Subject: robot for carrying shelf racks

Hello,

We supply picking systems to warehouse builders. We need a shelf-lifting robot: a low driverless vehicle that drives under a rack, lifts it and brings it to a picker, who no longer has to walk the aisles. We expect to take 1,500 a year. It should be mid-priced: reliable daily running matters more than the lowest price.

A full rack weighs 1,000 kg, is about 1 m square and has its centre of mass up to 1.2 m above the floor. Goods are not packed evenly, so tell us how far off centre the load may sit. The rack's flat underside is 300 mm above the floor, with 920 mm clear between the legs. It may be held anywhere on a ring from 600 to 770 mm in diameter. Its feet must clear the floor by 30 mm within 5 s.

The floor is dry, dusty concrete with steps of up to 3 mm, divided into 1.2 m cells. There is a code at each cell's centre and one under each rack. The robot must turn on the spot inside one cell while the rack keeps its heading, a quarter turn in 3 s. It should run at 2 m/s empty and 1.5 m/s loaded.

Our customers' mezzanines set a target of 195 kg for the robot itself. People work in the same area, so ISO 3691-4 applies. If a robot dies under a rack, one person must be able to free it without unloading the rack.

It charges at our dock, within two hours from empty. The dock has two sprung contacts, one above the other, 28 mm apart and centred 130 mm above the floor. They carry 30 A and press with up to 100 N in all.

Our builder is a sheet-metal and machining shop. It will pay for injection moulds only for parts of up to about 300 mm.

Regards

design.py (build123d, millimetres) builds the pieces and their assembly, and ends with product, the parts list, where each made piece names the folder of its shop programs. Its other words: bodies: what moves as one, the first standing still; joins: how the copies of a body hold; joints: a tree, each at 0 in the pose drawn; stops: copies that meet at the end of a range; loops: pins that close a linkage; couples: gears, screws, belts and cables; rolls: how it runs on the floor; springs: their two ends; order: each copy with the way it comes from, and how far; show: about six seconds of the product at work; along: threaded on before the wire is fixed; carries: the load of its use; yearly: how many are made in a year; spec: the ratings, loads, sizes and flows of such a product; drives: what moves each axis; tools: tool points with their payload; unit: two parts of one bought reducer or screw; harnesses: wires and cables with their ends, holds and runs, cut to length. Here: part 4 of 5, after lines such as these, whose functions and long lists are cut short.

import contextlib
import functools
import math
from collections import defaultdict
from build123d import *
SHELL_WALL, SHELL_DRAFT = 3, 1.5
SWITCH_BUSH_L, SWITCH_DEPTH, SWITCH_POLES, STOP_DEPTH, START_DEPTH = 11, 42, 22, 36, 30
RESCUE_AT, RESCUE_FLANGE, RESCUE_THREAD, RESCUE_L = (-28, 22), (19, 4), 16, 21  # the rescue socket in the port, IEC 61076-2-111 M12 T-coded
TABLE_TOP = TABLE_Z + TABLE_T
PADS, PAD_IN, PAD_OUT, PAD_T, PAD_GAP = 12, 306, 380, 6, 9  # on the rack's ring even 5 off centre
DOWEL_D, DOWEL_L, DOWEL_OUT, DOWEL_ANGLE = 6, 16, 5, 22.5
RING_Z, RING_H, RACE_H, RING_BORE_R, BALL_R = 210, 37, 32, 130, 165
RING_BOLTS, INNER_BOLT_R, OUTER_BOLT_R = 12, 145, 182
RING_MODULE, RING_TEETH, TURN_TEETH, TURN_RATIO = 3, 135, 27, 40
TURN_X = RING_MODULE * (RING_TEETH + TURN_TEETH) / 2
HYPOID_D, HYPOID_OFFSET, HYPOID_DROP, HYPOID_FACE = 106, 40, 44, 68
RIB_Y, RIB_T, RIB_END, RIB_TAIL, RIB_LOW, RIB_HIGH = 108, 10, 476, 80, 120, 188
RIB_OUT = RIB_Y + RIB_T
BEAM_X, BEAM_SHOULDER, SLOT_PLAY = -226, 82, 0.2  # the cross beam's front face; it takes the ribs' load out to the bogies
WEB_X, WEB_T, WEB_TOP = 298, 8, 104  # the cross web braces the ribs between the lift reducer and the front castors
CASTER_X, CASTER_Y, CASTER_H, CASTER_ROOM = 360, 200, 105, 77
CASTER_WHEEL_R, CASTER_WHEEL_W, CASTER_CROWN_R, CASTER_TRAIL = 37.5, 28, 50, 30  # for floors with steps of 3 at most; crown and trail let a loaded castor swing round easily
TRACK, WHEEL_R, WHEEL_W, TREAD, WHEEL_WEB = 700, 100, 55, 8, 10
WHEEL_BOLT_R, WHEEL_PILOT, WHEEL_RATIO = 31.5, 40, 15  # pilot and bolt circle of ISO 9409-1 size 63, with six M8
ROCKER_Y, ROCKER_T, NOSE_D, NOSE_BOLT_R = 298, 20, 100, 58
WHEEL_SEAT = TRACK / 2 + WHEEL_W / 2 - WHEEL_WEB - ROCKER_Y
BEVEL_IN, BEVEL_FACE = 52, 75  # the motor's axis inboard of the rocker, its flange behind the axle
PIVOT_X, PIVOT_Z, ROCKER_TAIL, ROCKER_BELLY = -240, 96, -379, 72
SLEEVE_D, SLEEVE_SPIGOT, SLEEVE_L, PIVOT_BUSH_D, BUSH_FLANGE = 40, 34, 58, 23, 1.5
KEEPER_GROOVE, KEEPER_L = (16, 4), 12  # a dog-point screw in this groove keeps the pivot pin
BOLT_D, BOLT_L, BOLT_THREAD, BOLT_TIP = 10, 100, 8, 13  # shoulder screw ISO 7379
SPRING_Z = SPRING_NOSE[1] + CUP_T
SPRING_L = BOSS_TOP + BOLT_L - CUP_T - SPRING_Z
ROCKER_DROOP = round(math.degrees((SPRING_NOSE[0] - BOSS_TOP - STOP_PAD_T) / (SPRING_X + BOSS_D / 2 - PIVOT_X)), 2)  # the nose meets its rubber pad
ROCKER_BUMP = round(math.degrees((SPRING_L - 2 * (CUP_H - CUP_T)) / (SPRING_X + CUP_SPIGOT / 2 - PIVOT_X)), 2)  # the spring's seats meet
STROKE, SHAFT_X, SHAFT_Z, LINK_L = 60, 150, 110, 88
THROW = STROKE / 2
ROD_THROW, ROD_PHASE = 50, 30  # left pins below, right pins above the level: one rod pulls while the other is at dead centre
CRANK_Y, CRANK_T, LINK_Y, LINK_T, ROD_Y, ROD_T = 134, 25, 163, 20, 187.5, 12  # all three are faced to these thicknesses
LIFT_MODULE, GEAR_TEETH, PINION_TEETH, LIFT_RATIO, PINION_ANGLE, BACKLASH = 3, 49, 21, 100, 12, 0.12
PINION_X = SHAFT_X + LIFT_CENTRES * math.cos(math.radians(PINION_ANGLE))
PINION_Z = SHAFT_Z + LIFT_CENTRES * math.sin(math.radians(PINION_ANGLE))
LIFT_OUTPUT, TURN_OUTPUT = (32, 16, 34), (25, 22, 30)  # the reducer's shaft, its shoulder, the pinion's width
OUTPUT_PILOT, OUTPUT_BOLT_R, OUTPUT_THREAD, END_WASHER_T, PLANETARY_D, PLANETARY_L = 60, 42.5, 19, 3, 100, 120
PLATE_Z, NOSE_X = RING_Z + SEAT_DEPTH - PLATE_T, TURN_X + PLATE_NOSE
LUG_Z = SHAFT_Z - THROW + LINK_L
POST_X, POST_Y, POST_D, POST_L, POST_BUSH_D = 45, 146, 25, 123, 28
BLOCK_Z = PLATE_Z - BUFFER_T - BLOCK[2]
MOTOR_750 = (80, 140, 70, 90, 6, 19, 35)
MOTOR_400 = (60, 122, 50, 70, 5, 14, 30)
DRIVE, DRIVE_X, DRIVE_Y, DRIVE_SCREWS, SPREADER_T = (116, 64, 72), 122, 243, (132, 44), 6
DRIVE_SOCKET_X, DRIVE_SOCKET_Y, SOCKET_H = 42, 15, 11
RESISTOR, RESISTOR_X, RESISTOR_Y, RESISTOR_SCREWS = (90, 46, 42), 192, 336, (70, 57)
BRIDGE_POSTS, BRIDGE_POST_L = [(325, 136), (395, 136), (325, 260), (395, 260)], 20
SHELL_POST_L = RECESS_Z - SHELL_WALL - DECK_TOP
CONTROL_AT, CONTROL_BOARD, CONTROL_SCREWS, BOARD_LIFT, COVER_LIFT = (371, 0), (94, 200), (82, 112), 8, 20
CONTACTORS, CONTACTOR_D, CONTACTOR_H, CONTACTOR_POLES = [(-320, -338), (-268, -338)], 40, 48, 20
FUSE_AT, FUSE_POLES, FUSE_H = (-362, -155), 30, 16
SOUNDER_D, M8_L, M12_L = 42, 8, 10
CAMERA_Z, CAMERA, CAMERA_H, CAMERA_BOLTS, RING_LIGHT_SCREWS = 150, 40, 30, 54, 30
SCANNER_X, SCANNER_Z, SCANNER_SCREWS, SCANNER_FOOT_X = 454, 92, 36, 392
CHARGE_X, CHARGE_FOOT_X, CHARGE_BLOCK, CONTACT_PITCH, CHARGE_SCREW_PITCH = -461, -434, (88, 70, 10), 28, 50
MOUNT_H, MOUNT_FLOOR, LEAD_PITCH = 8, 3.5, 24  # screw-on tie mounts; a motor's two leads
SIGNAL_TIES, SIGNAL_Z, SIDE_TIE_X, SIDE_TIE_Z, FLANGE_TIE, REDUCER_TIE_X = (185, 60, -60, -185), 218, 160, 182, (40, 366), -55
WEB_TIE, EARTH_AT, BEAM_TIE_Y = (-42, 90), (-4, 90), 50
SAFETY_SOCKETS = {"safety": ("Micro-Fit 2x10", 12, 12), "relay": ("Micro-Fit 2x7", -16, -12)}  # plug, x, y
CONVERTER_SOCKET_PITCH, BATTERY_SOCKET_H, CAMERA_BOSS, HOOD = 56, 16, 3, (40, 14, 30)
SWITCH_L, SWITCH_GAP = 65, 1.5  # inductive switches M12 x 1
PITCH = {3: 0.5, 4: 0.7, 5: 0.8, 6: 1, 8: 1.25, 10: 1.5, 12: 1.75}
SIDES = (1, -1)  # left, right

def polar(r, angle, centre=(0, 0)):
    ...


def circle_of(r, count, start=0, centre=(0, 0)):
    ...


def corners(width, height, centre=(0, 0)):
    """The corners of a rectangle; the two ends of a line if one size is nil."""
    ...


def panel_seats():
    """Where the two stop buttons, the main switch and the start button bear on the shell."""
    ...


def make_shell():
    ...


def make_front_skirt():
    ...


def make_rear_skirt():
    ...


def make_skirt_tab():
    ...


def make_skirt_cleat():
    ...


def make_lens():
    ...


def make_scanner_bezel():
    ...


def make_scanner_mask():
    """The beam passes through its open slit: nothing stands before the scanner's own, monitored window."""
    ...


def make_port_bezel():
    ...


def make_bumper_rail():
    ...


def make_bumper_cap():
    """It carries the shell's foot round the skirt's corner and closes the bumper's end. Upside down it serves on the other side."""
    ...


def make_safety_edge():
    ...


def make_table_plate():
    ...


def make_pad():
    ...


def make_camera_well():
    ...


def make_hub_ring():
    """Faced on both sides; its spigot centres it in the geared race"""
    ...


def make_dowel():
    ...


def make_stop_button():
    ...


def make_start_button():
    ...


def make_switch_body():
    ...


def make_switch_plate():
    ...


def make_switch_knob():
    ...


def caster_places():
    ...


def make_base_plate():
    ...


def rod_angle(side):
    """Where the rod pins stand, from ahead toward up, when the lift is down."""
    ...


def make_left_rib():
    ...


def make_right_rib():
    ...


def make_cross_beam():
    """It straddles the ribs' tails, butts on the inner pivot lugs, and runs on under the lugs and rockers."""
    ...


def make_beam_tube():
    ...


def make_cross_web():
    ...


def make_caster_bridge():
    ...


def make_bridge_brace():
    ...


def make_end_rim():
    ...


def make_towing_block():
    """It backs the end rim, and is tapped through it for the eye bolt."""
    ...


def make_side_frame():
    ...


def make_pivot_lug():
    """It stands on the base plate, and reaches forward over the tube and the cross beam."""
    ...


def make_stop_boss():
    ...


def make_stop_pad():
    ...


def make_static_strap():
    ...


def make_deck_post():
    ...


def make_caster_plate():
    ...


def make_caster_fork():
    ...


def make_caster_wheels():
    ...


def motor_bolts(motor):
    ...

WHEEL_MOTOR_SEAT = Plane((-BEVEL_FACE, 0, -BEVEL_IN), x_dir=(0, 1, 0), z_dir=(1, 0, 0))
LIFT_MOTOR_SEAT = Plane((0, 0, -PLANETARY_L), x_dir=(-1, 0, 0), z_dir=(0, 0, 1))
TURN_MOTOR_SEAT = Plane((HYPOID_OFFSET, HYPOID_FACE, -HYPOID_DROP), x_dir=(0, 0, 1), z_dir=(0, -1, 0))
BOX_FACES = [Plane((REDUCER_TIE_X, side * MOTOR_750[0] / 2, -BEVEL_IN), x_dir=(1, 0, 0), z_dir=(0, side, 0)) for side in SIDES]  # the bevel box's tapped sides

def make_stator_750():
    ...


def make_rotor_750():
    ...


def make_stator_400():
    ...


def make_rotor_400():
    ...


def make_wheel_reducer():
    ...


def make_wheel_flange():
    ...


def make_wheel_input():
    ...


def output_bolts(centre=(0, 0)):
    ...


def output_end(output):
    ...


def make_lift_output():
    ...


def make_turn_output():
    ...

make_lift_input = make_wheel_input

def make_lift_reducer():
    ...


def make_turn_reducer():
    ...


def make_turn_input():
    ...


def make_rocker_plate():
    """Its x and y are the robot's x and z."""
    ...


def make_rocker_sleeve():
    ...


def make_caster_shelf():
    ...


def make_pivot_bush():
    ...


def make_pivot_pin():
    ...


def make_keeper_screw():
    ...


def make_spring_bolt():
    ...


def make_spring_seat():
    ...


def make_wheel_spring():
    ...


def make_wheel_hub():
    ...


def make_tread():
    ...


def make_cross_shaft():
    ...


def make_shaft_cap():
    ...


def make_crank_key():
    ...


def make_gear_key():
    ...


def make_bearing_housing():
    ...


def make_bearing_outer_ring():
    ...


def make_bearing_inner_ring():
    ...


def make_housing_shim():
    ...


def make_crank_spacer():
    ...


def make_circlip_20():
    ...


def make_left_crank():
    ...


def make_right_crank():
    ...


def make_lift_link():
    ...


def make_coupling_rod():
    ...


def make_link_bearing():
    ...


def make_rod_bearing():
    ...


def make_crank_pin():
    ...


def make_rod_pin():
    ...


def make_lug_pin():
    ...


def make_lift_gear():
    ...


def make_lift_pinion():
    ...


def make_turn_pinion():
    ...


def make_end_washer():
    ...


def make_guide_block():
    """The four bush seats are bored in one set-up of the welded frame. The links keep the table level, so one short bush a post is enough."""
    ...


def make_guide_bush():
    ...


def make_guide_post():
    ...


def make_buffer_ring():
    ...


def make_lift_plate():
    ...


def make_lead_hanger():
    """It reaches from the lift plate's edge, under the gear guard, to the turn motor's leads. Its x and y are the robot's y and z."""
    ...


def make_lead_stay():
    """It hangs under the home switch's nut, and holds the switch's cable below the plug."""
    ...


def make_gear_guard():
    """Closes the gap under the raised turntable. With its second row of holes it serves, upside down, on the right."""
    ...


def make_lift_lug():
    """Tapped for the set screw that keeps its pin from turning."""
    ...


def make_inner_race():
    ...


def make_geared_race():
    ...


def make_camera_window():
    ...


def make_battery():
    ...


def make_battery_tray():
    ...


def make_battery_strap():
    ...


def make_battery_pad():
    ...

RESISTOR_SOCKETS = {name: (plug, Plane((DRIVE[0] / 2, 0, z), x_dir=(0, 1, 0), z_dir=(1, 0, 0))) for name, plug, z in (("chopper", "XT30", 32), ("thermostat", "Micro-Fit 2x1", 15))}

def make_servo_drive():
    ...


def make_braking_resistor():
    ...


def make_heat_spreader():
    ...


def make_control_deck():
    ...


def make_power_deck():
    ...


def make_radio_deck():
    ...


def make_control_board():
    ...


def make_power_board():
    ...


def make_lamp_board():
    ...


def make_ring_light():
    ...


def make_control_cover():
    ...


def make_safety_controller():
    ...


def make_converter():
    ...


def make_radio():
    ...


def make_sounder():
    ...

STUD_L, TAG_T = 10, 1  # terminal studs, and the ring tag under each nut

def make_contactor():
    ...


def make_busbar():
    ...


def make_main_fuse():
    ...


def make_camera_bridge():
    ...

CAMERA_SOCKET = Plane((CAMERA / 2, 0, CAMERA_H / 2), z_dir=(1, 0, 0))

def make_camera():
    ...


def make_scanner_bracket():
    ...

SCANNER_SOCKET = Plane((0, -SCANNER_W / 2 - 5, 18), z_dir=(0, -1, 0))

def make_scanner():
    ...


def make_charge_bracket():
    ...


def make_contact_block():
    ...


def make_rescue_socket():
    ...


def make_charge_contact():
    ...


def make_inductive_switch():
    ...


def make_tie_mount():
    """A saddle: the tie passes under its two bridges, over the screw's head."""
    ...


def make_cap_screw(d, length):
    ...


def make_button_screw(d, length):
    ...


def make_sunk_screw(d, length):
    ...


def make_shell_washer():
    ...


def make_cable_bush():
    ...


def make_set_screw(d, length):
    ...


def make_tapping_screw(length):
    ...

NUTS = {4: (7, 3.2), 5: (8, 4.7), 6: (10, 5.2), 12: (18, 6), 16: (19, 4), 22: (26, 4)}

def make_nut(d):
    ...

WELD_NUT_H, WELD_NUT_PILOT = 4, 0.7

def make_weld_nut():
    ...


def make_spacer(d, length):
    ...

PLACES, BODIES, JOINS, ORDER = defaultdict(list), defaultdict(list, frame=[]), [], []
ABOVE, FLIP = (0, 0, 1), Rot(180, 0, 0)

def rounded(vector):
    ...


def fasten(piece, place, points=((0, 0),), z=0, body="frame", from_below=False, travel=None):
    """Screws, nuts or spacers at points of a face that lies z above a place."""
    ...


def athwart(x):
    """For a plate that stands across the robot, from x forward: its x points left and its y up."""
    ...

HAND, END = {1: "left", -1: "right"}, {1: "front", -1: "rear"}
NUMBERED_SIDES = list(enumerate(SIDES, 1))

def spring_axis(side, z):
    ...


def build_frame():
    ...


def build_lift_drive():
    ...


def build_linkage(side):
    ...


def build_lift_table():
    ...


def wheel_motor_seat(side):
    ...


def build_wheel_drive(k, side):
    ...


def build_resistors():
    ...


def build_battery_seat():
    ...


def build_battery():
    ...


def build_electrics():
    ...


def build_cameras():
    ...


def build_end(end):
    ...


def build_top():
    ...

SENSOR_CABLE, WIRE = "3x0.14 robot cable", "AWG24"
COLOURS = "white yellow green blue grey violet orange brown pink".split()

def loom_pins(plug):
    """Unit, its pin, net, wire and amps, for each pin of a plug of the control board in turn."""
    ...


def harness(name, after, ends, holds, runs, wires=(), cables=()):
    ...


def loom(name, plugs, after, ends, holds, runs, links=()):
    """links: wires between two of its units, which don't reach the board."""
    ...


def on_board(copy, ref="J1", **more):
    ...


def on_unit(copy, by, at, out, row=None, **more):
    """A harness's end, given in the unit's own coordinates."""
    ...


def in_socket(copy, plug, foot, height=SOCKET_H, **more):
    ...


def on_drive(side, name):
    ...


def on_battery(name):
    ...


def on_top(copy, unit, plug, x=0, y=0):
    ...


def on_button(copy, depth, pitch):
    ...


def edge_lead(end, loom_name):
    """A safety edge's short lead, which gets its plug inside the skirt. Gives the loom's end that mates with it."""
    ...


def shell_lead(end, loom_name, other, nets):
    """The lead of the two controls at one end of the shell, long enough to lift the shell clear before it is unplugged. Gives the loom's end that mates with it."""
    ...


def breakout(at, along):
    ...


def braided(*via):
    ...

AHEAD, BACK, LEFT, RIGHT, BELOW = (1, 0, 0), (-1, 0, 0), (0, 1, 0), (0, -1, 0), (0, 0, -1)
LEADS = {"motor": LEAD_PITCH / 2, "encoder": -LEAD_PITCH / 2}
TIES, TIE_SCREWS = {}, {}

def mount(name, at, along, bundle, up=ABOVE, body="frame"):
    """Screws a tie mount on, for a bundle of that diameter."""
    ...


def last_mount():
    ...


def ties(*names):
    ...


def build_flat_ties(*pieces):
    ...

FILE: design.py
def build_ties():
    build_flat_ties("Control deck", "Radio deck", "Power deck")
    for side in SIDES:
        for lead, offset in LEADS.items():
            mount(f"{HAND[side]}_{lead}", (REDUCER_TIE_X, side * (ROCKER_Y - BEVEL_IN) + offset, WHEEL_R + MOTOR_750[0] / 2), AHEAD, 7, body=f"{HAND[side]} rocker")
        mount(f"{HAND[side]}_beam", (BEAM_X - RIB_T / 2, side * BEAM_TIE_Y, RIB_LOW), LEFT, 8)


def build_floor_ties():
    build_flat_ties("Base plate")
    mount("web", (WEB_X + WEB_T, *WEB_TIE), BELOW, 12, AHEAD)
    TIE_SCREWS["earth"], = fasten("Cap screw M4x8", athwart(WEB_X + WEB_T), [EARTH_AT], TAG_T)


def wire_motor(name, stator, motor, face, side, channel, amps, after, ways):
    """A motor's two leads; they leave the hood by the face that is named by its normal."""
    square, length = motor[:2]
    hood = Vector(0, (square + HOOD[1]) / 2, 15 + HOOD[2] / 2 - length) + Vector(face[0] * HOOD[0], 0, face[2] * HOOD[2]) / 2
    for lead, hand in (("motor", 1), ("encoder", -1)):
        at = hood + Vector(face[2] * LEAD_PITCH / 2, 0, -face[0] * 8) * hand * (-1 if name == "Lift" else 1)
        ends = {"unit": on_unit(stator, "lead", at, face), "drive": on_drive(side, f"{lead} {channel}")}
        holds, via = ties(*[w for w in ways[lead] if isinstance(w, str)]), ["unit", *ways[lead], "drive"]
        if lead == "motor":
            cores = (("U", "brown", amps), ("V", "black", amps), ("W", "grey", amps), ("CHASSIS", "green-yellow", 0))
            phases = [[net, f"unit.{k}", f"drive.{k}", f"{2.5 if motor == MOTOR_750 else 1.5} mm2 silicone {colour}", load] for k, (net, colour, load) in enumerate(cores, 1)]
            harness(f"{name} motor", after, ends, holds, [braided(*via)], phases)
        else:
            cores = [[net, str(k), str(k), COLOURS[k], 0.45 if "BRAKE" in net else 0.1] for k, net in enumerate("+5V 0V DATA+ DATA- BRAKE+ BRAKE-".split(), 1)]
            cores.append(["CHASSIS", "7", "7", "green-yellow", 0])  # the screen's drain wire
            harness(f"{name} encoder", after, ends, holds, [via], cables=[{"kind": "6x0.14 screened robot cable", "from": "unit", "to": "drive", "cores": cores}])


def wire_motors():
    for k, side in NUMBERED_SIDES:
        hand, y = HAND[side], side * DRIVE_Y
        wire_motor(f"{hand.title()} wheel", f"Stator 750-{k + 1}", MOTOR_750, ABOVE, side, "A", 19, last_mount(),
                   {lead: [117, f"{hand}_{lead}", 190, [30, y + offset, 186]] for lead, offset in (("motor", DRIVE_SOCKET_Y), ("encoder", -DRIVE_SOCKET_Y))})
    wire_motor("Lift", "Stator 750-1", MOTOR_750, ABOVE, -1, "B", 11, last_mount(),
               {"motor": [230, [255, -272, 200], [200, -232, 202]], "encoder": [180, [225, -282, 198], [182, -260, 188]]})
    wire_motor("Turn", "Stator 400-1", MOTOR_400, BELOW, 1, "B", 11, "@lift table",
               {"motor": [40, "hanger_motor", 235, [228, 350, 160], "turn_motor", 270, [112, 340, 172], [140, 282, 186]],
                "encoder": [40, "hanger_encoder", 235, [228, 350, 184], "turn_encoder", 300, [110, 335, 200], [145, 255, 204]]})


def wire_power():
    heavy = lambda net, a, b, colour="red", amps=34: [net, a, b, f"6 mm2 silicone {colour}", amps]
    terminal = lambda ref, out: on_board("Power board-1", ref, by="ring M5", out=list(out))
    fuse = lambda side: on_unit("Main fuse-1", "ring M5", (side * FUSE_POLES / 2, 0, FUSE_H), RIGHT, ABOVE)
    harness("Battery", last_mount(), {"battery": on_battery("power"), "fuse": fuse(1), "minus": terminal("J2", BACK)}, {"fork": breakout((-320, -165, 201), RIGHT)},
            [["battery", 14, "fork"], ["fork", 95, [-332, -198, 182], "fuse"], ["fork", 85, [-316, -196, 180], "minus"]],
            [heavy("CELLS+", "battery.1", "fuse.1"), heavy("GND", "battery.2", "minus.1", "black")])
    harness("Fuse link", last_mount(), {"fuse": fuse(-1), "plus": terminal("J1", BACK)}, {}, [["fuse", 85, [-365, -210, 156], "plus"]], [heavy("BAT+", "fuse.1", "plus.1")])
    for k, (name, ref, net) in enumerate((("Contactor feed", "J3", "BAT+"), ("Contactor return", "J4", "DRIVE+")), 1):
        stud = on_unit(f"Contactor-{k}", "ring M5", ((k - 1.5) * CONTACTOR_POLES, 0, CONTACTOR_H), LEFT, ABOVE)
        harness(name, last_mount(), {"board": terminal(ref, RIGHT), "stud": stud}, {}, [["board", 121, "stud"]], [heavy(net, "board.1", "stud.1")])
    pair = lambda net, a, b, size, amps: [["GND", f"{a}.1", f"{b}.1", f"{size} black", amps], [net, f"{a}.2", f"{b}.2", f"{size} red", amps]]
    harness("Left supply", last_mount(),
            {"board": on_board("Power board-1", "J5", keyed="lettered L"), "tap": on_board("Power board-1", "J7"), "drive": on_drive(1, "supply"), "converter": on_top("Converter-1", "converter", "Micro-Fit 2x1", y=-CONVERTER_SOCKET_PITCH / 2)},
            ties("right_beam", "left_beam", "left_edge", "left_power", "left_wall", "left_supply"),
            [["board", 240, [-255, -190, 205], [-230, -125, 172], "right_beam"], ["tap", 260, [-275, -190, 210], [-232, -130, 182], "right_beam"], braided("right_beam", 101, "left_beam", 105, "left_edge"),
             ["left_edge", 130, [-231, 185, 180], [-245, 190, 220], "converter"],
             braided("left_edge", 156, "left_power", 146, [-222, 360, 178], "left_wall", 132, "left_supply", 260, [55, 300, 222], [112, 265, 185], "drive")],
            pair("LEFT+", "board", "drive", "2.5 mm2 silicone", 16) + pair("AUX+", "tap", "converter", "AWG20", 2))
    harness("Right supply", last_mount(), {"board": on_board("Power board-1", "J6", keyed="lettered R"), "drive": on_drive(-1, "supply")}, ties("right_wall", "right_supply"),
            [braided("board", 230, [-235, -255, 208], [-214, -340, 202], "right_wall", 132, "right_supply", 285, [55, -285, 224], [112, -238, 190], "drive")], pair("RIGHT+", "board", "drive", "2.5 mm2 silicone", 16))
    for k, side in NUMBERED_SIDES:
        ends = {name: in_socket(f"Servo drive-{k}", *seat) for name, seat in RESISTOR_SOCKETS.items()}
        ends["resistor"] = on_unit(f"Braking resistor-{k}", "lead", (RESISTOR[0] / 2, 0, RESISTOR[2] / 2), AHEAD)
        harness(f"{HAND[side].title()} resistor", last_mount(), ends, {}, [["resistor", 165, [272, side * 290, 54], name] for name in RESISTOR_SOCKETS],
                [[net, f"chopper.{pin}", f"resistor.{pin}", "AWG16 silicone white", 4] for pin, net in enumerate(("CHOPPER", "LINK+"), 1)]
                + [[net, f"thermostat.{pin}", f"resistor.{pin + 2}", "AWG22 silicone blue", 0.02] for pin, net in enumerate(("+24V_A", f"COOL_{HAND[side][0].upper()}"), 1)])
    harness("Rescue lead", last_mount(), {"socket": on_unit("Rescue socket-1", "lead", (0, 0, -RESCUE_L), BELOW), "board": on_board("Power board-1", "J8")}, ties("rescue1", "rescue2"),
            [["socket", 145, [-429, -60, 152], [-426, -112, 151], "rescue1", 125, [-348, -120, 151], [-315, -132, 151], "rescue2", 85, [-250, -168, 180], "board"]],
            [["GND", "socket.3", "board.1", "AWG20 black", 4], ["RESCUE+", "socket.1", "board.3", "AWG20 red", 4], ["RELEASE_IN", "socket.2", "board.4", "AWG20 white", 0.9]])
    contact = lambda k: on_unit(f"Charge contact-{k}", "ring M6", (0, 0, -CHARGE_BLOCK[2] - NUTS[6][1]), AHEAD, BELOW)
    harness("Charging", "Nut M6-2", {"battery": {**on_battery("charge"), "after": last_mount()}, "plus": contact(1), "minus": contact(2)}, {"fork": breakout((-436, 85, 145), RIGHT)},
            [["battery", 135, [-414, 168, 157], "fork"], ["fork", 77, "plus"], ["fork", 83, "minus"]], [heavy("GND", "battery.1", "minus.1", "black", 30), heavy("CHARGE+", "battery.2", "plus.1", amps=30)])


def wire_signals():
    shell_nets = lambda plug: [net for unit, _, net, _, _ in loom_pins(plug) if unit == "shell"]
    side_run = lambda hand: [f"{hand}_signal{n}" for n in (1, 2, 3, 4)]
    s1, s2, s3, s4 = side_run("left")
    loom("Left loom", ["J1", "J9"], "Safety edge-2",
         {"converter": on_top("Converter-1", "converter", "Micro-Fit 2x2", y=CONVERTER_SOCKET_PITCH / 2), "radio": on_top("Radio-1", "radio", "Micro-Fit 2x3"), "battery": on_battery("bus"),
          "drive": on_drive(1, "bus"), "lamp": on_board("Lamp board-4"), "edge": edge_lead(-1, "Left loom")},
         ties("left_deck", s1, s2, s3, s4, "left_bus", "left_rear", "rear_edge"),
         [["J9", 255, [368, 128, 208], [338, 168, 170], "left_deck"], braided("J1", 180, [332, 122, 203], "left_deck", 300, [320, 320, 188], [250, 384, 212], s1, 126, s2, 121, s3, 126, s4, 200, [-270, 382, 198], [-312, 362, 166], "left_rear"),
          [s1, 152, [100, 378, 229], "left_bus", 260, [35, 310, 208], [100, 238, 195], "drive"], ["left_rear", 140, [-290, 280, 205], "converter"], ["left_rear", 185, [-312, 262, 195], [-332, 232, 222], "radio"],
          ["left_rear", 205, [-320, 215, 172], "battery"], ["left_rear", 120, [-350, 285, 160], "lamp"], ["left_rear", 185, [-345, 278, 152], [-405, 240, 152], "rear_edge", 235, [-458, 112, 130], [-432, 72, 70], "edge"]])
    s1, s2, s3, s4 = side_run("right")
    coil = lambda k: on_unit(f"Contactor-{k}", "lead", (0, -CONTACTOR_D / 2, 30), RIGHT)
    loom("Right loom", ["J3", "J10"], "Safety edge-2",
         {"drive": on_drive(-1, "bus"), "coil1": coil(1), "coil2": coil(2), "front_lamp": on_board("Lamp board-2"), "rear_lamp": on_board("Lamp board-3"), "battery": on_battery("switch"), "rescue": on_board("Power board-1", "J9"),
          "shell": shell_lead(-1, "Right loom", on_button("Switch body-1", SHELL_WALL + SWITCH_DEPTH, SWITCH_POLES), shell_nets("J3") + ["ON_1", "ON_2"])},
         ties("right_deck", s1, s2, s3, s4, "right_bus", "right_rear"),
         [["J10", 255, [330, -124, 204], [331, -166, 166], "right_deck"], braided("J3", 180, [362, -128, 200], [340, -170, 165], "right_deck", 280, [320, -320, 190], [250, -384, 212], s1, 126, s2, 121, s3, 126, s4), ["right_deck", 95, [362, -258, 165], "front_lamp"],
          [s1, 152, [100, -378, 229], "right_bus", 230, [40, -315, 212], [108, -270, 188], "drive"], [s4, 125, [-255, -384, 196], "coil2"], [s4, 170, [-300, -378, 194], "coil1"],
          braided(s4, 255, [-290, -345, 218], [-345, -315, 190], "right_rear"), ["right_rear", 60, "rear_lamp"], ["right_rear", 200, [-400, -222, 152], [-432, -165, 160], "shell"],
          ["shell", 75, [-420, -142, 184], "battery"], [s4, 245, [-224, -350, 220], [-226, -250, 216], "rescue"]],
         [["MIRROR_LINK", "coil1.4", "coil2.4", f"{WIRE} grey", 0.01], ["ON_1", "shell.5", "battery.1", f"{WIRE} violet", 0.01], ["ON_2", "shell.6", "battery.2", f"{WIRE} orange", 0.01]])
    loom("Panel loom", ["J2"], "Safety edge-2",
         {"shell": shell_lead(1, "Panel loom", on_button("Start button-1", START_DEPTH, 8), shell_nets("J2")), "sounder": on_unit("Sounder-1", "lead", (-SOUNDER_D / 2, 0, 10), BACK), "lamp": on_board("Lamp board-1")},
         ties("panel"),
         [braided("J2", 115, [392, 112, 188], "panel"), ["panel", 140, [395, 180, 156], [430, 150, 166], "shell"], ["panel", 60, "sounder"], ["panel", 130, [362, 225, 168], "lamp"]])
    safety = lambda name: {name: on_top("Safety controller-1", "safety", *SAFETY_SOCKETS[name])}
    loom("Safety link", ["J4"], last_mount(), safety("safety"), {}, [braided("J4", 155, [399, -120, 220], [398, -165, 232], "safety")])
    loom("Relay link", ["J8"], last_mount(), safety("relay"), {}, [braided("J8", 195, [380, -112, 220], [372, -182, 234], "relay")])
    loom("Nose loom", ["J6"], "Safety edge-2", {"scanner": on_unit("Scanner-1", "M12 12", SCANNER_SOCKET.offset(M12_L).origin, RIGHT), "edge": edge_lead(1, "Nose loom")},
         {"fork": breakout((454, -123, 160), BELOW), **ties("nose")},
         [["J6", 130, [430, -98, 208], "fork"], ["fork", 75, "scanner"], ["fork", 180, [425, -82, 100], [392, -68, 58], "nose", 40, "edge"]])
    switch = lambda k: on_unit(f"Inductive switch-{k}", "M8 3", (0, 0, -SWITCH_L), BELOW)
    camera = lambda k: on_unit(f"Camera-{k}", "M8 5", CAMERA_SOCKET.offset(M8_L).origin, AHEAD)
    loom("Centre loom", ["J5"], "@lift table",
         {"up_camera": camera(1), "down_camera": camera(2), "up_light": on_board("Ring light-1"), "down_light": on_board("Ring light-2"), "lowered": switch(1), "raised": switch(2), "home": switch(3),
          "earth": on_unit(TIE_SCREWS["earth"], "ring M4", (0, 0, -TAG_T), RIGHT, ABOVE)},
         {"fork": breakout((105, -10, 92), ABOVE), **ties("web", "floor1", "floor2", "floor3", "floor4", "stay")},
         [braided("J5", 190, [325, -60, 204], [307, -48, 150], "web", 115, [298, -42, 50], "floor1", 80, "floor2", 90, "fork"), ["fork", 105, "up_camera"], ["fork", 70, "down_camera"],
          ["fork", 145, [75, 25, 150], [40, 26, 163], "up_light"], ["fork", 115, [60, -26, 138], "down_light"], ["floor2", 120, [115, 5, 55], "lowered"],
          ["floor2", 205, [85, 45, 40], "floor3", 145, [-70, 90, 40], "floor4", 205, [-98, -50, 48], "stay", 25, "home"], ["floor3", 200, [-62, 25, 80], [-85, 5, 130], "raised"], ["web", 80, [316, -24, 56], "earth"]])


# ======== Pieces, joints and product


def made(material, finish):
    return {"material": material, "finish": finish}


def bought(name, finish, grams, material="steel", **more):
    return {"bought": name, "finish": finish, "material": material, "grams": grams, **more}


def threads(points, d, z0, z1, plane=Plane.XY, male=False, pitch=None):
    pitch = pitch or PITCH[d]
    return [{"male": male, "d": d, "pitch": pitch, "from": rounded(plane.from_local_coords((x, y, z0))), "to": rounded(plane.from_local_coords((x, y, z1)))} for x, y in points]


S235, S355, DC01, C45, CASE_STEEL = "mild steel S235", "structural steel S355", "steel DC01", "steel C45", "case-hardening steel 16MnCr5"
AL6061, AL5052, FREE_STEEL, CRMO, SHAFT_STEEL = "aluminium 6061-T6", "aluminium 5052-H32", "free-cutting steel 11SMnPb30", "alloy steel 42CrMo4", "hardened shaft steel"
AL6063, STAINLESS, FRAME_PAINT, SKIRT_PAINT, CENTRE = "aluminium 6063-T6", "stainless steel 304", "#2b2d31 paint", "#4a4b55 paint", [(0, 0)]
CASTER = "twin-wheel swivel castor for guided vehicles, 75 x 28 crowned polyurethane wheels, trail 30, plate 114 x 100, 500 kg at 6 km/h and 100 kg at 8 km/h"
SERVO_750 = "servo motor 48 V 750 W 3000 rpm, 2.39 N m, with 24 V brake and absolute encoder"
SERVO_400 = "servo motor 48 V 400 W 3000 rpm, 1.27 N m, with 24 V brake and encoder"
WHEEL_GEARS = "bevel planetary wheel reducer 15:1, 110 N m, output bearings 6.5 kN radial"
LIFT_GEARS = "planetary reducer size 100, 100:1, 250 N m, taper roller output bearings 9 kN radial"
TURN_GEARS = "hypoid reducer size 50, 40:1, 130 N m"
SHAFT_BEARING = "sealed ball bearing 6206 2RS, 30 x 62 x 16, 11.2 kN static"
SLEWING_RING = "four-point slewing ring bearing 260 x 411 x 37, sealed, 135 teeth of module 3"
MAIN_SWITCH = "rotary on-off switch 60 V DC 2 A, 22 mm panel mount, blade terminals"
OUTPUT_FACE_THREADS = threads(output_bolts(), 8, 0, -OUTPUT_THREAD)
LIFT_END_THREAD, TURN_END_THREAD = (threads(CENTRE, 8, output_end(output), output_end(output) - OUTPUT_THREAD) for output in (LIFT_OUTPUT, TURN_OUTPUT))
BOX_THREADS = [thread for face in BOX_FACES for thread in threads(corners(0, LEAD_PITCH), 4, 0, -7, face)]
BUTTON_THREAD = threads(CENTRE, 22, 0, -16, male=True, pitch=1)

PIECES = {
    "Shell": made("ABS", "#c9cad0 paint"),
    "Front skirt": made("ABS", SKIRT_PAINT),
    "Rear skirt": made("ABS", SKIRT_PAINT),
    "Lens": made("PC", "#dcdcf2 plastic"),
    "Scanner bezel": made("ABS", "black plastic"),
    "Scanner mask": made("ABS", "#15131a plastic"),
    "Port bezel": made("ABS V0", "black plastic"),
    **{piece: made(AL6063, "aluminium") for piece in ("Bumper rail", "Bumper cap")},
    "Table plate": made(AL6061, "#201e2b paint"),
    "Pad": made("rubber NBR", "#3f3c48 rubber"),
    "Camera well": made("ABS", "black plastic"),
    "Hub ring": made(AL6061, "aluminium"),
    **{piece: made(S235, FRAME_PAINT) for piece in ("Caster bridge", "End rim", "Towing block", "Side frame", "Stop boss", "Deck post")},
    **{piece: made(S355, FRAME_PAINT) for piece in ("Base plate", "Left rib", "Right rib", "Cross beam", "Beam tube", "Cross web", "Bridge brace", "Guide block", "Pivot lug", "Lift plate", "Lift lug")},
    **{piece: made(S355, "zinc steel") for piece in ("Rocker plate", "Rocker sleeve", "Caster shelf")},
    **{piece: made(DC01, "zinc steel") for piece in ("Lead hanger", "Lead stay")},
    "Housing shim": made(STAINLESS, "steel"),
    "Wheel hub": made("cast iron", "grey paint"),
    "Tread": made("TPU", "#d9a520 plastic"),
    **{piece: made(CRMO, "blackened steel") for piece in ("Cross shaft", "Left crank", "Right crank")},  # bought quenched and tempered
    **{piece: made(FREE_STEEL, "blackened steel") for piece in ("Crank spacer", "Shaft cap", "Spring seat")},
    "Wheel spring": made("spring steel", "blackened steel"),
    **{piece: made(C45, "blackened steel") for piece in ("Bearing housing", "Lift link", "Coupling rod")},
    **{piece: made(CASE_STEEL, "steel") for piece in ("Pivot pin", "Crank pin", "Rod pin", "Lug pin", "Lift gear", "Lift pinion", "Turn pinion")},
    "Guide post": made(SHAFT_STEEL, "steel"),
    **{piece: made("rubber NBR", "black rubber") for piece in ("Buffer ring", "Stop pad")},
    "Battery pad": made("foam", "black rubber"),
    **{piece: made(AL5052, "aluminium") for piece in ("Control deck", "Power deck", "Radio deck", "Heat spreader", "Camera bridge", "Skirt tab", "Skirt cleat")},
    **{piece: made(DC01, "black paint") for piece in ("Battery tray", "Battery strap", "Control cover")},
    **{piece: made(S235, "black paint") for piece in ("Gear guard", "Scanner bracket", "Charge bracket")},
    "Contact block": made("PA6", "black plastic"),
    "Charge contact": made("copper", "nickel"),
    "Busbar": made("copper", "copper"),
    **{piece: made("FR4", "green plastic") for piece in ("Control board", "Power board", "Lamp board", "Ring light")},
    "Caster plate": bought(CASTER, "zinc steel", 650),
    "Caster fork": bought(CASTER, "zinc steel", 750),
    "Caster wheels": bought(CASTER, "#d9a520 plastic", 850, "polyurethane"),
    "Stator 750": bought(SERVO_750, "black paint", 2200),
    "Rotor 750": bought(SERVO_750, "steel", 700),
    "Stator 400": bought(SERVO_400, "black paint", 1250),
    "Rotor 400": bought(SERVO_400, "steel", 350),
    "Wheel reducer": bought(WHEEL_GEARS, "aluminium", 2700, threads=threads(circle_of(NOSE_BOLT_R, 8, 22.5), 6, 0, -12) + BOX_THREADS + threads(motor_bolts(MOTOR_750), 6, 0, 14, WHEEL_MOTOR_SEAT)),
    "Wheel flange": bought(WHEEL_GEARS, "steel", 1700, threads=threads(circle_of(WHEEL_BOLT_R, 6), 8, WHEEL_SEAT, WHEEL_SEAT - 13)),
    "Wheel input": bought(WHEEL_GEARS, "steel", 200),
    "Lift reducer": bought(LIFT_GEARS, "aluminium", 3600, threads=OUTPUT_FACE_THREADS + threads(motor_bolts(MOTOR_750), 6, 0, 14, LIFT_MOTOR_SEAT)),
    "Lift output": bought(LIFT_GEARS, "steel", 1600, threads=LIFT_END_THREAD),
    "Lift input": bought(LIFT_GEARS, "steel", 200),
    "Turn reducer": bought(TURN_GEARS, "aluminium", 2400, threads=OUTPUT_FACE_THREADS + threads(motor_bolts(MOTOR_400), 5, 0, 14, TURN_MOTOR_SEAT)),
    "Turn output": bought(TURN_GEARS, "steel", 1400, threads=TURN_END_THREAD),
    "Turn input": bought(TURN_GEARS, "steel", 250),
    "Inner race": bought(SLEWING_RING, "steel", 7000),
    "Geared race": bought(SLEWING_RING, "steel", 9500, threads=threads(circle_of(OUTER_BOLT_R, RING_BOLTS), 10, RING_H, RING_H - 20)),
    "Bearing outer ring": bought(SHAFT_BEARING, "steel", 140),
    "Bearing inner ring": bought(SHAFT_BEARING, "steel", 60),
    "Dowel": {"bought": f"ISO2338 {DOWEL_D}x{DOWEL_L}"},
    "Link bearing": bought("sealed needle bearing HK 2020 2RS", "steel", 27),
    "Rod bearing": bought("needle bearing HK 2012", "steel", 14),
    "Pivot bush": bought("flanged PTFE-lined plain bush 20 x 23 x 21.5", "bronze", 20, "bronze"),
    "Guide bush": bought("PTFE-lined plain bush 25 x 28 x 30", "bronze", 28, "bronze"),
    "Crank key": bought("parallel key DIN 6885 B 8 x 7 x 25, 42CrMo4", "steel", 11),
    "Gear key": bought("parallel key DIN 6885 A 10 x 8 x 63, 42CrMo4", "steel", 38),
    "Circlip 20": bought("circlip DIN 471 20 x 1.2", "blackened steel", 1.3, "spring steel", flexible=True),
    "End washer": bought("wide washer 8.4 x 40 x 3", "zinc steel", 28),
    "Spring bolt": bought(f"shoulder screw ISO 7379, {BOLT_D} x {BOLT_L}, M{BOLT_THREAD}", "blackened steel", 76, threads=threads(CENTRE, BOLT_THREAD, 0, -BOLT_TIP, male=True)),
    "Static strap": bought("antistatic earthing strap 25 x 2, conductive rubber with a copper core", "black rubber", 8, "rubber"),
    "Keeper screw": bought("dog-point set screw ISO 4028, M5 x 12", "blackened steel", 1.3, threads=threads(CENTRE, 5, 0, 3 - KEEPER_L, male=True)),
    "Camera window": bought("glass disc 96 x 2", "clear", 36, "glass"),
    "Safety edge": bought("self-adhesive EPDM safety edge 20 x 15 with switch strip, 8k2, 24 V", "#2f2f36 rubber", 220, "rubber"),
    "Stop button": bought("emergency stop button 22 mm, two break contacts 24 V 3 A, blade terminals", "#d8283c plastic", 40, "plastic", threads=BUTTON_THREAD),
    "Start button": bought("push button 22 mm, one make contact 24 V 2 A, blade terminals", "chrome", 30, threads=BUTTON_THREAD),
    "Switch body": bought(MAIN_SWITCH, "grey plastic", 130, "plastic", threads=threads(CENTRE, 22, -SHELL_WALL, -SWITCH_BUSH_L - 2, pitch=1)),
    "Switch plate": bought(MAIN_SWITCH, "#b9bcc2 plastic", 8, "plastic", threads=threads(CENTRE, 22, 0, -SWITCH_BUSH_L, male=True, pitch=1)),
    "Switch knob": bought(MAIN_SWITCH, "black plastic", 10, "plastic"),
    "Battery": bought("lithium-ion battery 51.8 V 39 Ah in a keyed steel case with a handle, with BMS protection, thermistors, a remote-switched output relay and a fused charge switch", "#27477a paint", 15000),
    "Servo drive": bought("two-axis servo drive 48 V, 20 A and 60 A peak an axis, CANopen Safety, with soft start, two-channel STO, quick-stop input, chopper with thermostat loop, brake outputs on a supply of their own, a release input for the first brake, and earth on its case", "#3a3d42 paint", 700, "aluminium"),
    "Braking resistor": bought("aluminium-clad braking resistor 3.3 ohm, 5 kJ a stop, flameproof, with a thermostat that opens at 80 C, and leads", "#b89a4a paint", 480, "aluminium"),
    "Safety controller": bought("safety controller 24 V 3 W with CANopen Safety speed monitor, sixteen inputs, eight outputs and a two-pole 2 A brake relay", "yellow plastic", 220, "plastic"),
    "Converter": bought("DC-DC converter 48 V to 24 V 100 W, common negative", "aluminium", 280, "aluminium"),
    "Radio": bought("Wi-Fi client 24 V 3 W with RS-485 port and two aerials", "dark grey plastic", 130, "plastic"),
    "Sounder": bought("speaker sounder 24 V 1 W, with leads", "black plastic", 25, "plastic"),
    "Contactor": bought("sealed DC contactor 100 A, coil 24 V 4 W with suppressor, and a mirror contact", "black plastic", 190, "plastic", threads=threads(corners(CONTACTOR_POLES, 0), 5, CONTACTOR_H, CONTACTOR_H + STUD_L, male=True)),
    "Main fuse": bought("bolt-down fuse 40 A 58 V in its holder", "black plastic", 45, "plastic", threads=threads(corners(FUSE_POLES, 0), 5, FUSE_H, FUSE_H + STUD_L, male=True)),
    "Camera": bought("code reading camera 24 V 3 W, RS-485, M8 socket", "black paint", 110, "aluminium", threads=threads(corners(RING_LIGHT_SCREWS, RING_LIGHT_SCREWS), 3, CAMERA_H + CAMERA_BOSS, CAMERA_H + CAMERA_BOSS - 7)),
    "Scanner": bought("laser obstacle scanner 24 V 4 W, range 3 m, eight switched fields, two stop outputs, M12 socket", "black plastic", 150, "aluminium", threads=threads(corners(SCANNER_SCREWS, SCANNER_SCREWS), 4, 0, 9)),
    "Inductive switch": bought("inductive proximity sensor M12 x 1, 24 V PNP, range 4 mm, M8 socket", "nickel", 30, "brass", threads=threads(CENTRE, 12, 0, 5 - SWITCH_L, male=True, pitch=1)),
    "Rescue socket": bought("panel socket M12 power, T-coded, 63 V 12 A, with leads", "black paint", 25, "brass", threads=threads(CENTRE, RESCUE_THREAD, 0, -RESCUE_L, male=True, pitch=1.5)),
    "Tie mount": bought("screw-on cable tie mount 16 x 14", "white plastic", 1, "PA6"),
    "Cable bush": bought("rubber cable bush 7 x 4.6", "black rubber", 1, "rubber"),
    "Shell washer": bought("wide washer ISO 7093, 5.3 x 15 x 1", "zinc steel", 1.2),
    **{f"Nut M{d}": {"bought": f"ISO4032 M{d}"} for d in (4, 5)},
    "Nut M6": {"bought": "ISO4032 M6", "material": "brass", "finish": "brass"},  # these carry the charging current
    "Weld nut": bought("weld nut DIN 929 M5", FRAME_PAINT, 1.7, threads=threads(CENTRE, 5, -WELD_NUT_PILOT, WELD_NUT_H - WELD_NUT_PILOT)),
    "Nut M12": {"bought": "ISO4035 M12x1"},
    "Nut M16": bought("panel nut M16 x 1.5", "nickel", 4, "brass", threads=threads(CENTRE, 16, 0, NUTS[16][1], pitch=1.5)),
    "Nut M22": bought("panel nut M22 x 1", "nickel", 7, "brass", threads=threads(CENTRE, 22, 0, NUTS[22][1], pitch=1)),
    **{f"Spacer M{d}x{length}": bought(f"hexagon spacer M{d} x {length}, male and female", "nickel", round(d * d * length / 55, 1), "brass",
                                       threads=threads(CENTRE, d, 0, -d - 3, male=True) + threads(CENTRE, d, length, length - 2 * d)) for d, length in ((3, BOARD_LIFT), (3, COVER_LIFT), (5, BRIDGE_POST_L), (5, SHELL_POST_L))},
}
SCREW_STANDARDS = {"Cap screw": "ISO4762", "Button screw": "ISO7380", "Sunk screw": "ISO10642", "Set screw": "ISO4026", "Tapping screw": "TAPPING"}  # medium threadlocker on all except those through plastics

build_frame()
build_floor_ties()
build_resistors()
build_lift_drive()
build_cameras()
build_battery_seat()
for k, side in NUMBERED_SIDES:
    build_linkage(side)
    build_wheel_drive(k, side)
build_electrics()
build_battery()
build_ties()
build_lift_table()
for end in SIDES:
    build_end(end)
build_top()
wire_power()
wire_motors()
wire_signals()


def piece_entry(piece):
    kind, _, size = piece.rpartition(" ")
    if kind in SCREW_STANDARDS:
        return {"bought": f"{SCREW_STANDARDS[kind]} {size}", **({"finish": "blackened steel"} if piece == "Cap screw M6x16" else {})}
    return PIECES[piece] if "bought" in PIECES[piece] else {"folder": piece.lower().replace(" ", "_"), **PIECES[piece]}


def hinge(name, on, at, axis=(0, 1, 0), moves=None, **more):
    return {"name": name, "type": "hinge", "on": on, "moves": moves or name, "at": rounded(at), "axis": list(axis), **more}


def rod_pin(end, side):
    x, z = polar(ROD_THROW, rod_angle(side), (end * SHAFT_X, SHAFT_Z))
    return rounded((x, side * (ROD_Y + ROD_T / 2), z))


LIFT_TORQUE = 500
CASTER_CARRIERS = ("frame", "frame", "left rocker", "right rocker")
LINKS = [(f"{END[end]} {HAND[side]} link", f"{END[end]} shaft", end * SHAFT_X, side * (LINK_Y + LINK_T / 2)) for side in SIDES for end in SIDES]
JOINTS = [
    *[joint for side in SIDES for joint in (
        hinge(f"{HAND[side]} rocker", "frame", (PIVOT_X, side * (ROCKER_Y + SLEEVE_L / 2), PIVOT_Z), range=[-ROCKER_BUMP, ROCKER_DROOP], holds_by="load"),  # the floor sets it, against the spring
        hinge(f"{HAND[side]} wheel", f"{HAND[side]} rocker", (0, side * TRACK / 2, WHEEL_R)),
        hinge(f"{HAND[side]} rotor", f"{HAND[side]} rocker", wheel_motor_seat(side).position, (1, 0, 0)))],
    {"name": "lift", "type": "slide", "on": "frame", "moves": "lift", "at": [POST_X, POST_Y, BLOCK_Z], "axis": [0, 0, 1], "range": [0, STROKE]},
    hinge("turntable", "lift", (0, 0, RING_Z + RING_H / 2), ABOVE),
    hinge("turn pinion", "lift", (TURN_X, 0, PLATE_Z), ABOVE),
    hinge("turn rotor", "lift", (TURN_X + HYPOID_OFFSET, HYPOID_FACE, PLATE_Z - HYPOID_DROP)),
    hinge("lift crank", "frame", (SHAFT_X, 0, SHAFT_Z), RIGHT, "front shaft", range=[0, 180]),  # the pins rise on the pinion's side: its force lifts the shaft against the links' load
    hinge("rear shaft", "frame", (-SHAFT_X, 0, SHAFT_Z), RIGHT),
    hinge("lift pinion", "frame", (PINION_X, -RIB_OUT, PINION_Z), RIGHT),
    hinge("lift rotor", "frame", (PINION_X, -RIB_OUT - PLANETARY_L, PINION_Z), RIGHT),
    hinge("main switch", "frame", panel_seats()[2].origin, rounded(panel_seats()[2].z_dir), range=[0, 90], holds_by=["Switch knob-1", "Switch plate-1"]),
    *[hinge(link, shaft, (x, y, SHAFT_Z - THROW)) for link, shaft, x, y in LINKS],
    *[hinge(f"{HAND[side]} rod", "front shaft", rod_pin(1, side)) for side in SIDES],
    *[joint for k, (x, y) in enumerate(caster_places(), 1) for joint in (
        hinge(f"caster {k}", CASTER_CARRIERS[k - 1], (x, y, CASTER_H), ABOVE),
        hinge(f"caster wheels {k}", f"caster {k}", (x - CASTER_TRAIL, y, CASTER_WHEEL_R)))],
]


def placed(piece, shape):
    return [place * shape for place in PLACES[piece]]


if __name__ == "__main__":
    assembly = Compound(children=[
        *placed("Base plate", make_base_plate()),  # Base plate
        *placed("Left rib", make_left_rib()),  # Left rib
        *placed("Right rib", make_right_rib()),  # Right rib
        *placed("Cross web", make_cross_web()),  # Cross web
        *placed("Bridge brace", make_bridge_brace()),  # Bridge brace
        *placed("Cross beam", make_cross_beam()),  # Cross beam
        *placed("Caster bridge", make_caster_bridge()),  # Caster bridge
        *placed("Guide block", make_guide_block()),  # Guide block
        *placed("Beam tube", make_beam_tube()),  # Beam tube
        *placed("Pivot lug", make_pivot_lug()),  # Pivot lug
        *placed("Stop boss", make_stop_boss()),  # Stop boss
        *placed("Deck post", make_deck_post()),  # Deck post
        *placed("End rim", make_end_rim()),  # End rim
        *placed("Towing block", make_towing_block()),  # Towing block
        *placed("Guide bush", make_guide_bush()),  # Guide bush
        *placed("Buffer ring", make_buffer_ring()),  # Buffer ring
        *placed("Stop pad", make_stop_pad()),  # Stop pad
        *placed("Static strap", make_static_strap()),  # Static strap
        *placed("Caster plate", make_caster_plate()),  # Caster plate
        *placed("Caster fork", make_caster_fork()),  # Caster fork
        *placed("Caster wheels", make_caster_wheels()),  # Caster wheels
        *placed("Tie mount", make_tie_mount()),  # Tie mount
        *placed("Lift reducer", make_lift_reducer()),  # Lift reducer
        *placed("Lift output", make_lift_output()),  # Lift output
        *placed("Lift input", make_lift_input()),  # Lift input
        *placed("Stator 750", make_stator_750()),  # Stator 750
        *placed("Rotor 750", make_rotor_750()),  # Rotor 750
        *placed("Lift pinion", make_lift_pinion()),  # Lift pinion
        *placed("End washer", make_end_washer()),  # End washer
        *placed("Lift gear", make_lift_gear()),  # Lift gear

        *placed("Cross shaft", make_cross_shaft()),  # Cross shaft
        *placed("Gear key", make_gear_key()),  # Gear key
        *placed("Bearing housing", make_bearing_housing()),  # Bearing housing
        *placed("Bearing outer ring", make_bearing_outer_ring()),  # Bearing outer ring
        *placed("Bearing inner ring", make_bearing_inner_ring()),  # Bearing inner ring
        *placed("Housing shim", make_housing_shim()),  # Housing shim
        *placed("Inductive switch", make_inductive_switch()),  # Inductive switch
        *placed("Camera window", make_camera_window()),  # Camera window
        *placed("Camera bridge", make_camera_bridge()),  # Camera bridge
        *placed("Camera", make_camera()),  # Camera
        *placed("Ring light", make_ring_light()),  # Ring light
        *placed("Battery tray", make_battery_tray()),  # Battery tray
        *placed("Battery pad", make_battery_pad()),  # Battery pad
        *placed("Crank spacer", make_crank_spacer()),  # Crank spacer
        *placed("Crank key", make_crank_key()),  # Crank key
        *placed("Left crank", make_left_crank()),  # Left crank
        *placed("Crank pin", make_crank_pin()),  # Crank pin
        *placed("Rod pin", make_rod_pin()),  # Rod pin
        *placed("Shaft cap", make_shaft_cap()),  # Shaft cap
        *placed("Lift link", make_lift_link()),  # Lift link
        *placed("Link bearing", make_link_bearing()),  # Link bearing
        *placed("Circlip 20", make_circlip_20()),  # Circlip 20
        *placed("Coupling rod", make_coupling_rod()),  # Coupling rod
        *placed("Rod bearing", make_rod_bearing()),  # Rod bearing
        *placed("Rocker plate", make_rocker_plate()),  # Rocker plate
        *placed("Rocker sleeve", make_rocker_sleeve()),  # Rocker sleeve
        *placed("Caster shelf", make_caster_shelf()),  # Caster shelf
        *placed("Pivot bush", make_pivot_bush()),  # Pivot bush
        *placed("Wheel reducer", make_wheel_reducer()),  # Wheel reducer
        *placed("Wheel flange", make_wheel_flange()),  # Wheel flange
        *placed("Wheel input", make_wheel_input()),  # Wheel input
        *placed("Wheel hub", make_wheel_hub()),  # Wheel hub
        *placed("Tread", make_tread()),  # Tread
        *placed("Pivot pin", make_pivot_pin()),  # Pivot pin
        *placed("Keeper screw", make_keeper_screw()),  # Keeper screw
        *placed("Spring seat", make_spring_seat()),  # Spring seat
        *placed("Wheel spring", make_wheel_spring()),  # Wheel spring
        *placed("Spring bolt", make_spring_bolt()),  # Spring bolt
        *placed("Right crank", make_right_crank()),  # Right crank
        *placed("Side frame", make_side_frame()),  # Side frame
        *placed("Weld nut", make_weld_nut()),  # Weld nut
        *placed("Heat spreader", make_heat_spreader()),  # Heat spreader
        *placed("Servo drive", make_servo_drive()),  # Servo drive
        *placed("Braking resistor", make_braking_resistor()),  # Braking resistor
        *placed("Scanner bracket", make_scanner_bracket()),  # Scanner bracket
        *placed("Scanner", make_scanner()),  # Scanner
        *placed("Charge bracket", make_charge_bracket()),  # Charge bracket
        *placed("Contact block", make_contact_block()),  # Contact block
        *placed("Rescue socket", make_rescue_socket()),  # Rescue socket
        *placed("Charge contact", make_charge_contact()),  # Charge contact
        *placed("Control deck", make_control_deck()),  # Control deck
        *placed("Radio deck", make_radio_deck()),  # Radio deck
        *placed("Power deck", make_power_deck()),  # Power deck
        *placed("Safety controller", make_safety_controller()),  # Safety controller
        *placed("Sounder", make_sounder()),  # Sounder
        *placed("Converter", make_converter()),  # Converter
        *placed("Radio", make_radio()),  # Radio
        *placed("Main fuse", make_main_fuse()),  # Main fuse
        *placed("Contactor", make_contactor()),  # Contactor
        *placed("Busbar", make_busbar()),  # Busbar
        *placed("Power board", make_power_board()),  # Power board
        *placed("Control board", make_control_board()),  # Control board
        *placed("Control cover", make_control_cover()),  # Control cover
        *placed("Battery", make_battery()),  # Battery
        *placed("Battery strap", make_battery_strap()),  # Battery strap
        *placed("Lift plate", make_lift_plate()),  # Lift plate
        *placed("Lift lug", make_lift_lug()),  # Lift lug
        *placed("Guide post", make_guide_post()),  # Guide post
        *placed("Turn reducer", make_turn_reducer()),  # Turn reducer
        *placed("Turn output", make_turn_output()),  # Turn output
        *placed("Turn input", make_turn_input()),  # Turn input
        *placed("Lead hanger", make_lead_hanger()),  # Lead hanger
        *placed("Stator 400", make_stator_400()),  # Stator 400
        *placed("Rotor 400", make_rotor_400()),  # Rotor 400
        *placed("Lead stay", make_lead_stay()),  # Lead stay
        *placed("Lug pin", make_lug_pin()),  # Lug pin
        *placed("Inner race", make_inner_race()),  # Inner race
        *placed("Geared race", make_geared_race()),  # Geared race
        *placed("Turn pinion", make_turn_pinion()),  # Turn pinion
        *placed("Hub ring", make_hub_ring()),  # Hub ring
        *placed("Dowel", make_dowel()),  # Dowel
        *placed("Gear guard", make_gear_guard()),  # Gear guard
        *placed("Front skirt", make_front_skirt()),  # Front skirt
        *placed("Scanner bezel", make_scanner_bezel()),  # Scanner bezel
        *placed("Scanner mask", make_scanner_mask()),  # Scanner mask
        *placed("Bumper cap", make_bumper_cap()),  # Bumper cap
        *placed("Skirt tab", make_skirt_tab()),  # Skirt tab
        *placed("Skirt cleat", make_skirt_cleat()),  # Skirt cleat
        *placed("Lens", make_lens()),  # Lens
        *placed("Lamp board", make_lamp_board()),  # Lamp board
        *placed("Bumper rail", make_bumper_rail()),  # Bumper rail
        *placed("Cable bush", make_cable_bush()),  # Cable bush
        *placed("Safety edge", make_safety_edge()),  # Safety edge
        *placed("Rear skirt", make_rear_skirt()),  # Rear skirt
        *placed("Port bezel", make_port_bezel()),  # Port bezel
        *placed("Shell", make_shell()),  # Shell
        *placed("Stop button", make_stop_button()),  # Stop button
        *placed("Start button", make_start_button()),  # Start button
        *placed("Switch plate", make_switch_plate()),  # Switch plate
        *placed("Switch knob", make_switch_knob()),  # Switch knob
        *placed("Switch body", make_switch_body()),  # Switch body
        *placed("Shell washer", make_shell_washer()),  # Shell washer
        *placed("Table plate", make_table_plate()),  # Table plate
        *placed("Pad", make_pad()),  # Pad
        *placed("Camera well", make_camera_well()),  # Camera well
        *placed("Button screw M4x10", make_button_screw(4, 10)),  # Button screw M4x10
        *placed("Button screw M4x6", make_button_screw(4, 6)),  # Button screw M4x6
        *placed("Button screw M4x8", make_button_screw(4, 8)),  # Button screw M4x8
        *placed("Button screw M5x10", make_button_screw(5, 10)),  # Button screw M5x10
        *placed("Button screw M5x12", make_button_screw(5, 12)),  # Button screw M5x12
        *placed("Button screw M5x14", make_button_screw(5, 14)),  # Button screw M5x14
        *placed("Button screw M8x20", make_button_screw(8, 20)),  # Button screw M8x20
        *placed("Cap screw M10x16", make_cap_screw(10, 16)),  # Cap screw M10x16
        *placed("Cap screw M10x20", make_cap_screw(10, 20)),  # Cap screw M10x20
        *placed("Cap screw M10x35", make_cap_screw(10, 35)),  # Cap screw M10x35
        *placed("Cap screw M3x6", make_cap_screw(3, 6)),  # Cap screw M3x6
        *placed("Cap screw M4x10", make_cap_screw(4, 10)),  # Cap screw M4x10
        *placed("Cap screw M4x12", make_cap_screw(4, 12)),  # Cap screw M4x12
        *placed("Cap screw M4x16", make_cap_screw(4, 16)),  # Cap screw M4x16
        *placed("Cap screw M4x8", make_cap_screw(4, 8)),  # Cap screw M4x8
        *placed("Cap screw M5x10", make_cap_screw(5, 10)),  # Cap screw M5x10
        *placed("Cap screw M5x16", make_cap_screw(5, 16)),  # Cap screw M5x16
        *placed("Cap screw M5x20", make_cap_screw(5, 20)),  # Cap screw M5x20
        *placed("Cap screw M5x8", make_cap_screw(5, 8)),  # Cap screw M5x8
        *placed("Cap screw M6x10", make_cap_screw(6, 10)),  # Cap screw M6x10
        *placed("Cap screw M6x16", make_cap_screw(6, 16)),  # Cap screw M6x16
        *placed("Cap screw M6x20", make_cap_screw(6, 20)),  # Cap screw M6x20
        *placed("Cap screw M6x30", make_cap_screw(6, 30)),  # Cap screw M6x30
        *placed("Cap screw M8x16", make_cap_screw(8, 16)),  # Cap screw M8x16
        *placed("Cap screw M8x20", make_cap_screw(8, 20)),  # Cap screw M8x20
        *placed("Nut M12", make_nut(12)),  # Nut M12
        *placed("Nut M16", make_nut(16)),  # Nut M16
        *placed("Nut M22", make_nut(22)),  # Nut M22
        *placed("Nut M4", make_nut(4)),  # Nut M4
        *placed("Nut M5", make_nut(5)),  # Nut M5
        *placed("Nut M6", make_nut(6)),  # Nut M6
        *placed("Set screw M5x8", make_set_screw(5, 8)),  # Set screw M5x8
        *placed("Set screw M6x8", make_set_screw(6, 8)),  # Set screw M6x8
        *placed("Spacer M3x20", make_spacer(3, 20)),  # Spacer M3x20
        *placed("Spacer M3x8", make_spacer(3, 8)),  # Spacer M3x8
        *placed("Spacer M5x100", make_spacer(5, 100)),  # Spacer M5x100
        *placed("Spacer M5x20", make_spacer(5, 20)),  # Spacer M5x20
        *placed("Sunk screw M10x25", make_sunk_screw(10, 25)),  # Sunk screw M10x25
        *placed("Sunk screw M4x12", make_sunk_screw(4, 12)),  # Sunk screw M4x12
        *placed("Sunk screw M4x8", make_sunk_screw(4, 8)),  # Sunk screw M4x8
        *placed("Sunk screw M6x16", make_sunk_screw(6, 16)),  # Sunk screw M6x16
        *placed("Sunk screw M8x25", make_sunk_screw(8, 25)),  # Sunk screw M8x25
        *placed("Sunk screw M8x35", make_sunk_screw(8, 35)),  # Sunk screw M8x35
        *placed("Tapping screw 2.2x13", make_tapping_screw(13)),  # Tapping screw 2.2x13
        *placed("Tapping screw 2.2x9.5", make_tapping_screw(9.5)),  # Tapping screw 2.2x9.5
    ])

product = {
    "name": "Shelf-lifting warehouse robot",
    "yearly": 1500,
    "pieces": {piece: piece_entry(piece) for piece in PLACES},
    "bodies": BODIES,
    "joins": JOINS,
    "joints": JOINTS,
    "loops": [{"between": [link, "lift"], "at": [x, y, LUG_Z], "axis": [0, 1, 0]} for link, _, x, y in LINKS]
    + [{"between": [f"{HAND[side]} rod", "rear shaft"], "at": rod_pin(-1, side), "axis": [0, 1, 0]} for side in SIDES],
    "couples": [
        *[{"follows": f"{HAND[side]} rotor", "drive": f"{HAND[side]} wheel", "ratio": side * WHEEL_RATIO, "between": [f"Wheel input-{k}", f"Wheel flange-{k}"], "unit": True} for k, side in NUMBERED_SIDES],
        {"follows": "lift pinion", "drive": "lift crank", "ratio": -GEAR_TEETH / PINION_TEETH, "between": ["Lift pinion-1", "Lift gear-1"]},
        {"follows": "lift rotor", "drive": "lift pinion", "ratio": LIFT_RATIO, "between": ["Lift input-1", "Lift output-1"], "unit": True},
        {"follows": "turn pinion", "drive": "turntable", "ratio": -RING_TEETH / TURN_TEETH, "between": ["Turn pinion-1", "Geared race-1"]},
        {"follows": "turn rotor", "drive": "turn pinion", "ratio": TURN_RATIO, "between": ["Turn input-1", "Turn output-1"], "unit": True},
    ],
    "stops": [
        *[{"joint": f"{HAND[side]} rocker", "at": -ROCKER_BUMP, "between": [f"Spring seat-{2 * k - 1}", f"Spring seat-{2 * k}"]} for k, side in NUMBERED_SIDES],
        *[{"joint": f"{HAND[side]} rocker", "at": ROCKER_DROOP, "between": [f"Rocker plate-{k}", f"Stop pad-{k}"]} for k, side in NUMBERED_SIDES],
        # The cranks' dead centres end the stroke; the buffers only touch the lowered table
        {"joint": "lift", "at": 0, "between": ["Lift plate-1", "Buffer ring-1"]},
    ],
    "springs": [{"copy": f"Wheel spring-{k}", "from": [f"{HAND[side]} rocker", spring_axis(side, SPRING_Z)], "to": ["frame", spring_axis(side, SPRING_Z + SPRING_L)]} for k, side in NUMBERED_SIDES],
    "drives": [
        # 2.39 N m x 15 x 0.92; a loaded rack takes 12 to roll and 48 in all to speed up at 0.6 m/s2; swinging the castors round takes 70, and the tread grips to 110; 191 rpm are 2 m/s, and loaded it runs 1.5
        *[{"joint": f"{HAND[side]} wheel", "by": [f"Stator 750-{k + 1}", f"Rotor 750-{k + 1}"], "rated": 33, "peak": 99, "speed": 1146, "brake": True} for k, side in NUMBERED_SIDES],
        # 2.39 N m x 100 x 49 / 21 x 0.9; rack, table and the guides' friction take 350; the peak is the drive's current limit, 243 N m and 8 kN at the reducer; half a turn, 60 mm, in 4 s with its ramps
        {"joint": "lift crank", "by": ["Stator 750-1", "Rotor 750-1"], "rated": LIFT_TORQUE, "peak": 550, "speed": 51, "brake": True},
        # 1.27 N m x 200 x 0.89; a loaded rack takes 330 for under a second while it speeds up, 68 N m at the reducer; the peak is 82 there
        {"joint": "turntable", "by": ["Stator 400-1", "Rotor 400-1"], "rated": 226, "peak": 400, "speed": 90, "brake": True},
    ],
    "tools": [{"on": "Table plate-1", "at": [0, 0, TABLE_TOP + PAD_T], "payload_kg": 1000}],
    "carries": [{"on": [f"Pad-{k + 1}" for k in range(PADS)], "newtons": 9810}],
    "rolls": {"along": [1, 0, 0], "wheels": [[f"{HAND[side]} wheel", f"Tread-{k}"] for k, side in NUMBERED_SIDES] + [[f"caster wheels {k}", f"Caster wheels-{k}"] for k in (1, 2, 3, 4)]},
